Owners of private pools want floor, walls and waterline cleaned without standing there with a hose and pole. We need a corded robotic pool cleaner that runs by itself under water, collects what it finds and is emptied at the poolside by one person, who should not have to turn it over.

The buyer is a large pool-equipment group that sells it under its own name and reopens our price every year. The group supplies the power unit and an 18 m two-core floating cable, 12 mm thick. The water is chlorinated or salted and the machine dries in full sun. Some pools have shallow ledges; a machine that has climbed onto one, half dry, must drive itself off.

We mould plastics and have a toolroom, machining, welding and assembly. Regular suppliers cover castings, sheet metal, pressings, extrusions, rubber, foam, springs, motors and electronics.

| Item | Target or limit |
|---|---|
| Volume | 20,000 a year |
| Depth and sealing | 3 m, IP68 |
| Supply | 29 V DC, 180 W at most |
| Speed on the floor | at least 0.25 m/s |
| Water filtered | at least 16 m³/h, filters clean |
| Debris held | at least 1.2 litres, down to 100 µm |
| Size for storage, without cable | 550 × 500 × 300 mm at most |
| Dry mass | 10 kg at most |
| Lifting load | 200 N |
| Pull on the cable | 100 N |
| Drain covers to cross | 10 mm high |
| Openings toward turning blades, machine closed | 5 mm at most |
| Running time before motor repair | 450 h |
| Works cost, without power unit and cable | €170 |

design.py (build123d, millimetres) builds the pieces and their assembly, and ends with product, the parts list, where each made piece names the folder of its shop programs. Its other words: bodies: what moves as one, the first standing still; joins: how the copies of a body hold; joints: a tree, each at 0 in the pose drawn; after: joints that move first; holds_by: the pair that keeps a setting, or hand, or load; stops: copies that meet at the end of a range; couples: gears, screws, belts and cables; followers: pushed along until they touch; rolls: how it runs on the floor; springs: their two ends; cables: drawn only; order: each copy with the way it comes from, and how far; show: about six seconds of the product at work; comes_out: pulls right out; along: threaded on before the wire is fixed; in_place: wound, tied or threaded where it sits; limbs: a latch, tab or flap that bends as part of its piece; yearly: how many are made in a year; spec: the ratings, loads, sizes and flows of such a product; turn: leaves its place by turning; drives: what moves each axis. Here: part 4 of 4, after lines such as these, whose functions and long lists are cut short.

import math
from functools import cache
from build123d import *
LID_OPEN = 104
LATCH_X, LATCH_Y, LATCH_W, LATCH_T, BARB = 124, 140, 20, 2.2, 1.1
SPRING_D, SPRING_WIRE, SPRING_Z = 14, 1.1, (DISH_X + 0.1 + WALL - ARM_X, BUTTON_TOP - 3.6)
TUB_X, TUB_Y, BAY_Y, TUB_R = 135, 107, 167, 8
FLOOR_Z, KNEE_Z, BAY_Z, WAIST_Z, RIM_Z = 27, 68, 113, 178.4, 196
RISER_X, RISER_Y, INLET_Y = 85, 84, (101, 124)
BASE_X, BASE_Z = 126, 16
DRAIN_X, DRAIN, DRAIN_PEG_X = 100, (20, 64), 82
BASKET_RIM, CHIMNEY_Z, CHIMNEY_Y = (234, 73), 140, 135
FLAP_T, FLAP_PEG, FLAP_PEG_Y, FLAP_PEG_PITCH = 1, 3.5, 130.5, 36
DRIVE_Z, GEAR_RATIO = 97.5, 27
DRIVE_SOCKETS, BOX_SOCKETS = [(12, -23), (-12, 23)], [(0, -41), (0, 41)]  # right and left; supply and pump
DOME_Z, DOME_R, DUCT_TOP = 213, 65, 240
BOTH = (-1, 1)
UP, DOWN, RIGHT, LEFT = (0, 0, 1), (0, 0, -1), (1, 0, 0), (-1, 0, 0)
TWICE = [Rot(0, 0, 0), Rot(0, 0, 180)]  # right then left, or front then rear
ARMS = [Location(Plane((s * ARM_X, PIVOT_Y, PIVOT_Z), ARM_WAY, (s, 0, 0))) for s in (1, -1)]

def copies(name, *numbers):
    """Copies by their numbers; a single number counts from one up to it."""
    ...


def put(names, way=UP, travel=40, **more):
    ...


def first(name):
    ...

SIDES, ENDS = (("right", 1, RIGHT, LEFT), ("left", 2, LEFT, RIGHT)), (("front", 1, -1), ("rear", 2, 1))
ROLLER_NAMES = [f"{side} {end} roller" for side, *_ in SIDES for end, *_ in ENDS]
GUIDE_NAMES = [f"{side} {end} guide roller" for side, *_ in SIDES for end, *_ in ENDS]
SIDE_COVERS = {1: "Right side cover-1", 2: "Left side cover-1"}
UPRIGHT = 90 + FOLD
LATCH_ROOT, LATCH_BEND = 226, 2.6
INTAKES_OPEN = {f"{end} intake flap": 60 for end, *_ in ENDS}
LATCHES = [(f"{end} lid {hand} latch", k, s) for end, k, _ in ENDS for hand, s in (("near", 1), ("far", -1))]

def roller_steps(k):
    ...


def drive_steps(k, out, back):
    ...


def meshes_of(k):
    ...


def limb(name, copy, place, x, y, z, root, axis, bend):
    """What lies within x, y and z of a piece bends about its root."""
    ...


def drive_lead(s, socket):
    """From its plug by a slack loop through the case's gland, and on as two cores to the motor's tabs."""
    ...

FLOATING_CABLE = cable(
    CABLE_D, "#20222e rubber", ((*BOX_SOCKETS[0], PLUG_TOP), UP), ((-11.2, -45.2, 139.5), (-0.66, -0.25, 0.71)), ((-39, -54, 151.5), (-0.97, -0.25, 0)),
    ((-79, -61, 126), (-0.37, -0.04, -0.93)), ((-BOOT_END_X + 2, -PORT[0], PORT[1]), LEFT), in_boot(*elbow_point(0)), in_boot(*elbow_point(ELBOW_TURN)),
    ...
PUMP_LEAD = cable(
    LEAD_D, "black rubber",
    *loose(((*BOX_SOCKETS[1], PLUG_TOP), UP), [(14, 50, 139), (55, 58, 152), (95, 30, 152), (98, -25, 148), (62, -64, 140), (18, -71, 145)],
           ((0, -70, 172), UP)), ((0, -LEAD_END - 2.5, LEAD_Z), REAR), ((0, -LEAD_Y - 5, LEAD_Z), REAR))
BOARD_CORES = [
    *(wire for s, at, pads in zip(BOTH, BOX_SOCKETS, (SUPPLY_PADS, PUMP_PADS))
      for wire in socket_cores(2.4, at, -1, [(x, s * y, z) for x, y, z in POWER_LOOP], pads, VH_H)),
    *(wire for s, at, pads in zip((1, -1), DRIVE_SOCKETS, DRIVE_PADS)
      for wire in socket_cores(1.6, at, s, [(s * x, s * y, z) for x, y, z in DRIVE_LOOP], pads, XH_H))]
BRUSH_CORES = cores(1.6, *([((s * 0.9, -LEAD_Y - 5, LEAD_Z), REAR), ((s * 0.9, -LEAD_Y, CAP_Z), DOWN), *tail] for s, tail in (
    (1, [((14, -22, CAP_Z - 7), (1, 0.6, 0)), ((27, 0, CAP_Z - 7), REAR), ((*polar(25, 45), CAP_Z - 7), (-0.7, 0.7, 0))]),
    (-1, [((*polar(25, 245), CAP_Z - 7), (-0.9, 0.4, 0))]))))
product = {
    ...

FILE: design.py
    "limbs": [
        *(limb(name, f"Lid-{k}", TWICE[k - 1], sorted([s * (LATCH_X - 4), s * (LATCH_X + 4)]),
               (-LATCH_Y - LATCH_W / 2 - 1, -LATCH_Y + LATCH_W / 2 + 1), (RIM_Z - 7, LATCH_ROOT),
               (s * (LATCH_X - 1), -LATCH_Y, LATCH_ROOT), (0, s, 0), LATCH_BEND) for name, k, s in LATCHES),
        *(limb(f"{end} intake flap", f"Intake flap-{k}", TWICE[k - 1] * Pos(0, 0, CHIMNEY_Z), (-RISER_X - 5, RISER_X + 5),
               (-INLET_Y[1] - 1, 5 - INLET_Y[0]), (-1, 2),
               (0, -INLET_Y[1] - 1, FLAP_T / 2), RIGHT, 70) for end, k, _ in ENDS),
        *(limb(f"{side} drain flap", f"Drain flap-{k}", TWICE[k - 1] * Pos(0, 0, FLOOR_Z - FLAP_T), (DRAIN_PEG_X + 5, DRAIN_X + DRAIN[0]),
               (-DRAIN[1], DRAIN[1]), (-1, 2),
               (DRAIN_PEG_X + 5, 0, FLAP_T / 2), (0, 1, 0), 15) for side, k, *_ in SIDES),
    ],
    "followers": [{"joint": name, "between": [f"Lid-{k}", "Pump deck-1"], "toward": -1} for name, k, _ in LATCHES],
    "springs": [{"copy": f"Button spring-{k}", "from": ["handle", (arm * Pos(0, 0, SPRING_Z[0])).position],
                 "to": [f"{side} button", (arm * Pos(0, 0, SPRING_Z[1])).position]} for (side, k, *_), arm in zip(SIDES, ARMS)],
    "couples": [couple for side, k, *_ in SIDES for couple in (
        {"follows": f"{side} rear roller", "drive": f"{side} drive", "between": [f"Wheel-{2 * k}", f"Drive pulley-{k}"], "belt": f"Belt-{k}"},
        {"follows": f"{side} front roller", "drive": f"{side} rear roller", "between": [f"Wheel-{2 * k - 1}", f"Wheel-{2 * k}"],
         "belt": f"Track-{k}"},
        {"follows": f"{side} tension roller", "drive": f"{side} drive", "between": [f"Tension roller-{k}", f"Drive pulley-{k}"], "belt": f"Belt-{k}",
         "crossed": True},
        *({"follows": GUIDE_NAMES[n - 1], "drive": f"{side} rear roller", "between": [f"Guide roller-{n}", f"Wheel-{2 * k}"], "belt": f"Track-{k}"}
          for n in (2 * k - 1, 2 * k)))],
    "rolls": {"along": [0, -1, 0], "wheels": [[name, f"Foam sleeve-{k}"] for k, name in enumerate(ROLLER_NAMES, 1)],
              "driven_by": "right rear roller"},
    "drives": [
        *({"joint": f"{side} drive", "by": [f"Gearmotor-{k}", f"Gearmotor output-{k}"], "rated": 1.0, "peak": 2.5,
           "speed": round(3000 / GEAR_RATIO * 6)} for side, k, *_ in SIDES),
        {"joint": "pump", "by": ["Pump stator-1", "Pump rotor-1"], "rated": 0.25, "peak": 0.5, "speed": 2800 * 6},
    ],
    # One rail feeds the robot: 29 V, 6.2 A at most, from the poolside supply, which holds the switch, the timer and the stop.
    # Floating cable, 2 x 1.5 mm2 -> plug -> J1 -> 8 A fuse -> reverse-blocking MOSFET -> 29 V on the board -> 5 V gate drive -> 3.3 V logic.
    # Pump motor, 3.5 A, 7 A peak in its soft start: MOSFET Q2 with shunt and freewheel diode -> J2 -> plug -> pump lead, 2 x 1 mm2
    # -> thermal cut-out -> brushes.
    # Gearmotors, 24 V by pulse width, 0.9 A, limited to 2.2 A: 2.5 A fuses F2 and F3 -> bridges U5 and U6 with 1 W shunts -> J3 and J4
    # -> M8 plugs -> drive leads, 2 x 0.5 mm2.
    # The pump's stator is a ring of magnets and has no lead. The gyroscope and tilt sensor U4 is on the board. There are no brakes, encoders or fans.
    "cables": [
        FLOATING_CABLE, PUMP_LEAD, *BRUSH_CORES, *BOARD_CORES, *(wire for s, at in zip((1, -1), DRIVE_SOCKETS) for wire in drive_lead(s, at)),
    ],
    "order": [
        first("Chassis-1"), put(copies("Drain flap", 2), DOWN, 10),
        {"group": "control box", "steps": [first("Control box-1"), put(copies("Socket", 2)), put(copies("Drive socket", 2))]},
        put(["@control box"], UP, 190), put(copies("Box mounting screw", 4), DOWN, 25),
        *(step for side, k, out, back in SIDES for step in (
            {"group": f"{side} drive unit", "steps": drive_steps(k, out, back)},
            {"put": [f"@{side} drive unit"], "path": [[33.5 * back[0], 0, 0], [0, 0, 150]]},
            put(copies("Drive screw", *range(4 * k - 3, 4 * k + 1)), out, 60), put(f"Drive pulley-{k}", out), put(f"Pulley washer-{k}", out),
            put(f"Pulley screw, thread lock-{k}", out))),
        put(copies("Drive plug", 2), UP, 150),
        *({"group": name, "steps": roller_steps(k)} for k, name in enumerate(ROLLER_NAMES, 1)),
        *({"group": f"{end} roller", "steps": [first(f"Axle-{k}"), put([f"@right {end} roller"], RIGHT, 200),
                                               put([f"@left {end} roller"], LEFT, 200)]} for end, k, _ in ENDS),
        # A jig holds the rollers until the side covers are on; belts and tracks are endless and are walked over the wheels' flanges
        put(["@front roller"], DOWN, 110), put(["@rear roller"], DOWN, 110),
        *(step for _, k, out, _ in SIDES for step in (
            put(f"Eccentric-{k}", out, 45), {"put": [f"Belt-{k}"], "in_place": "threaded"},
            put([*copies("Guide roller", 2 * k - 1, 2 * k), f"Tension roller-{k}"], out), {"put": [f"Track-{k}"], "in_place": "threaded"})),
        # The eccentrics' screws stay loose until the side covers are screwed to the chassis
        *(step for _, k, out, back in SIDES for step in (
            put(SIDE_COVERS[k], out, 80), put(copies("Axle washer", 2 * k - 1, 2 * k), out), put(copies("Axle screw, nylon patch", 2 * k - 1, 2 * k), out),
            put([f"Right-hand bumper-{k}", f"Left-hand bumper-{3 - k}"], out, 25), put(f"Eccentric washer-{k}", back, 20),
            put(f"Eccentric screw-{k}", back, 25))),
        # The floating cable goes in plug first, through side cover and wall. Both plugs are locked from above while the chassis is open
        put("Cable boot-1", LEFT, 110), put("Cable clip-1", UP, 120), put(copies("Plug", 2), UP, 150),
        {"group": "shield", "steps": [first("Pump end shield-1"), put(["Bearing outer ring-3", "Bearing inner ring-3"], UP, 15)]},
        {"group": "rotor", "steps": [first("Pump shaft-1"), put("Pump rotor-1", DOWN, 70),
                                     put(["Bearing outer ring-4", "Bearing inner ring-4"], UP, 50), put(["@shield"], DOWN, 15),
                                     put("Wave washer-1", UP, 45)]},
        {"group": "cap", "steps": [first("Pump cap-1"), put("Shaft seal-3", DOWN, 30), put("Grommet-1", (0, -1, 0), 20),
                                   {"put": ["Potting-1"], "in_place": "poured"},
                                   put("Brush card-1", DOWN, 25), put(copies("Brush card screw", 2), DOWN, 30),
                                   put("Pump O-ring-1", DOWN, 25)]},
        {"group": "pump", "steps": [first("Pump can-1"), put(["@rotor"], UP, 65), put("Pump stator-1", UP, 95), put(["@cap"], UP, 60),
                                    put(copies("Pump can screw", 4), DOWN, 70),
                                    put("Inlet grille-1", UP, 25),
                                    put("Propeller-1", UP, 25), put("Propeller washer-1", UP, 10), put("Propeller screw, thread lock-1", UP, 15)]},
        {"group": "deck", "steps": [first("Pump deck-1"), put(["@pump"], DOWN, 60), put(copies("Pump screw", 4)),
                                    put("Outlet guard-1"), put(copies("Guard screw", 3))]},
        put(["@deck"], UP, 80), put(copies("Deck screw", 4)),
        *({"put": [f"Nose-{k}"], "path": [[0, 30 * s, 9], [0, 75 * s, 0]]} for _, k, s in ENDS), put(copies("Nose screw", 8), UP, 80),
        *(step for end, k, s in ENDS for step in (
            {"group": f"{end} filter", "steps": [first(f"Filter basket-{k}"), put(f"Intake flap-{k}", UP, 90), put(f"Flap keeper-{k}", UP, 90),
                                                 put(meshes_of(k), UP, 110)]},
            put([f"@{end} filter"], UP, 130),
            {"group": f"{end} lid", "steps": [first(f"Lid-{k}"), put(f"Window-{k}")]}, put([f"@{end} lid"], (0, 0.12 * s, 1), 70),
            put(f"Hinge pin-{2 * k - 1}", LEFT, 26), put(f"Hinge pin-{2 * k}", RIGHT, 26))),
        put(copies("Float", 2), UP, 50),
        *({"group": f"{side} arm", "steps": [first(f"Inner arm-{k}"), put(f"Outer arm-{k}", out, 15)]} for side, k, out, _ in SIDES),
        {"group": "top", "steps": [first("Centre shell-1"), *(put(f"Handle track-{k}", back, 20) for _, k, _, back in SIDES),
                                   put(["@right arm"], RIGHT, 20), put("Grip-1", LEFT, 20), put(["@left arm"], LEFT, 20),
                                   *(step for _, k, out, back in SIDES for step in (put(f"Button spring-{k}", out), put(f"Button-{k}", out, 30),
                                                                                    put(f"Lock pin-{k}", back, 30),
                                                                                    put(f"Button screw-{k}", back)))]},
        put(["@top"], UP, 180), put(copies("Shell screw", 3)), put("Service cover-1"), put("Vent plug-1"),
        # With these screws in, each eccentric is turned until its belt pulls 40 N, and clamped with a ratchet through the rear filter's opening
        *(put(copies("Side cover screw", 2 * k - 1, 2 * k), out, 60) for _, k, out, _ in SIDES),
        # The board goes in last, from below, and comes out the same way
        put("Control board-1", DOWN, 40), put(copies("Board screw", 4), DOWN), put("Control box O-ring-1", DOWN, 30),
        put("Control box lid-1", DOWN, 30), put(copies("Control box screw", 8), DOWN, 25),
        *({"group": f"{end} skid", "steps": [first(f"Skid roller-{k}"), put(f"Skid pin-{k}", RIGHT, 30)]} for end, k, _ in ENDS),
        {"group": "sole", "steps": [first("Base plate-1"), put(["@front skid"], UP, 20), put(["@rear skid"], UP, 20)]},
        put(["@sole"], DOWN, 20), put(copies("Base screw", 4), DOWN, 25),
    ],
    "show": [
        {"move": {"handle.turn": UPRIGHT, "pump": 1800, **INTAKES_OPEN}, "seconds": 0.8},
        {"move": {"left drive": 1200, "right drive": 1200, "pump": 7200}, "seconds": 1.8, "steady": True},
        {"move": {"left drive": 300, "right drive": 300, "pump": 11520}, "seconds": 1.4, "steady": True},
        {"move": {"handle.turn": 0, **dict.fromkeys(INTAKES_OPEN, 0)}, "seconds": 0.7},
        {"move": {"front lid": LID_OPEN}, "seconds": 0.7},
        {"move": {"front filter": 120}, "seconds": 0.7},
    ],
    "spec": {
        "grams": 9000, "volts": 29, "watts": 180, "ip": 68, "depth_m": 3, "use": "outdoor, wet", "rpm": 2800,
        "loads": [{"on": "Grip-1", "newtons": 200, "way": UP}],
        "flows": [{"of": "water", "bar": 0.1, "in": [0, s * (TUB_Y + RISER_Y) / 2, BASE_Z + 3], "out": [0, 17, DUCT_TOP - 3], "open": INTAKES_OPEN}
                  for s in BOTH],
    },
}
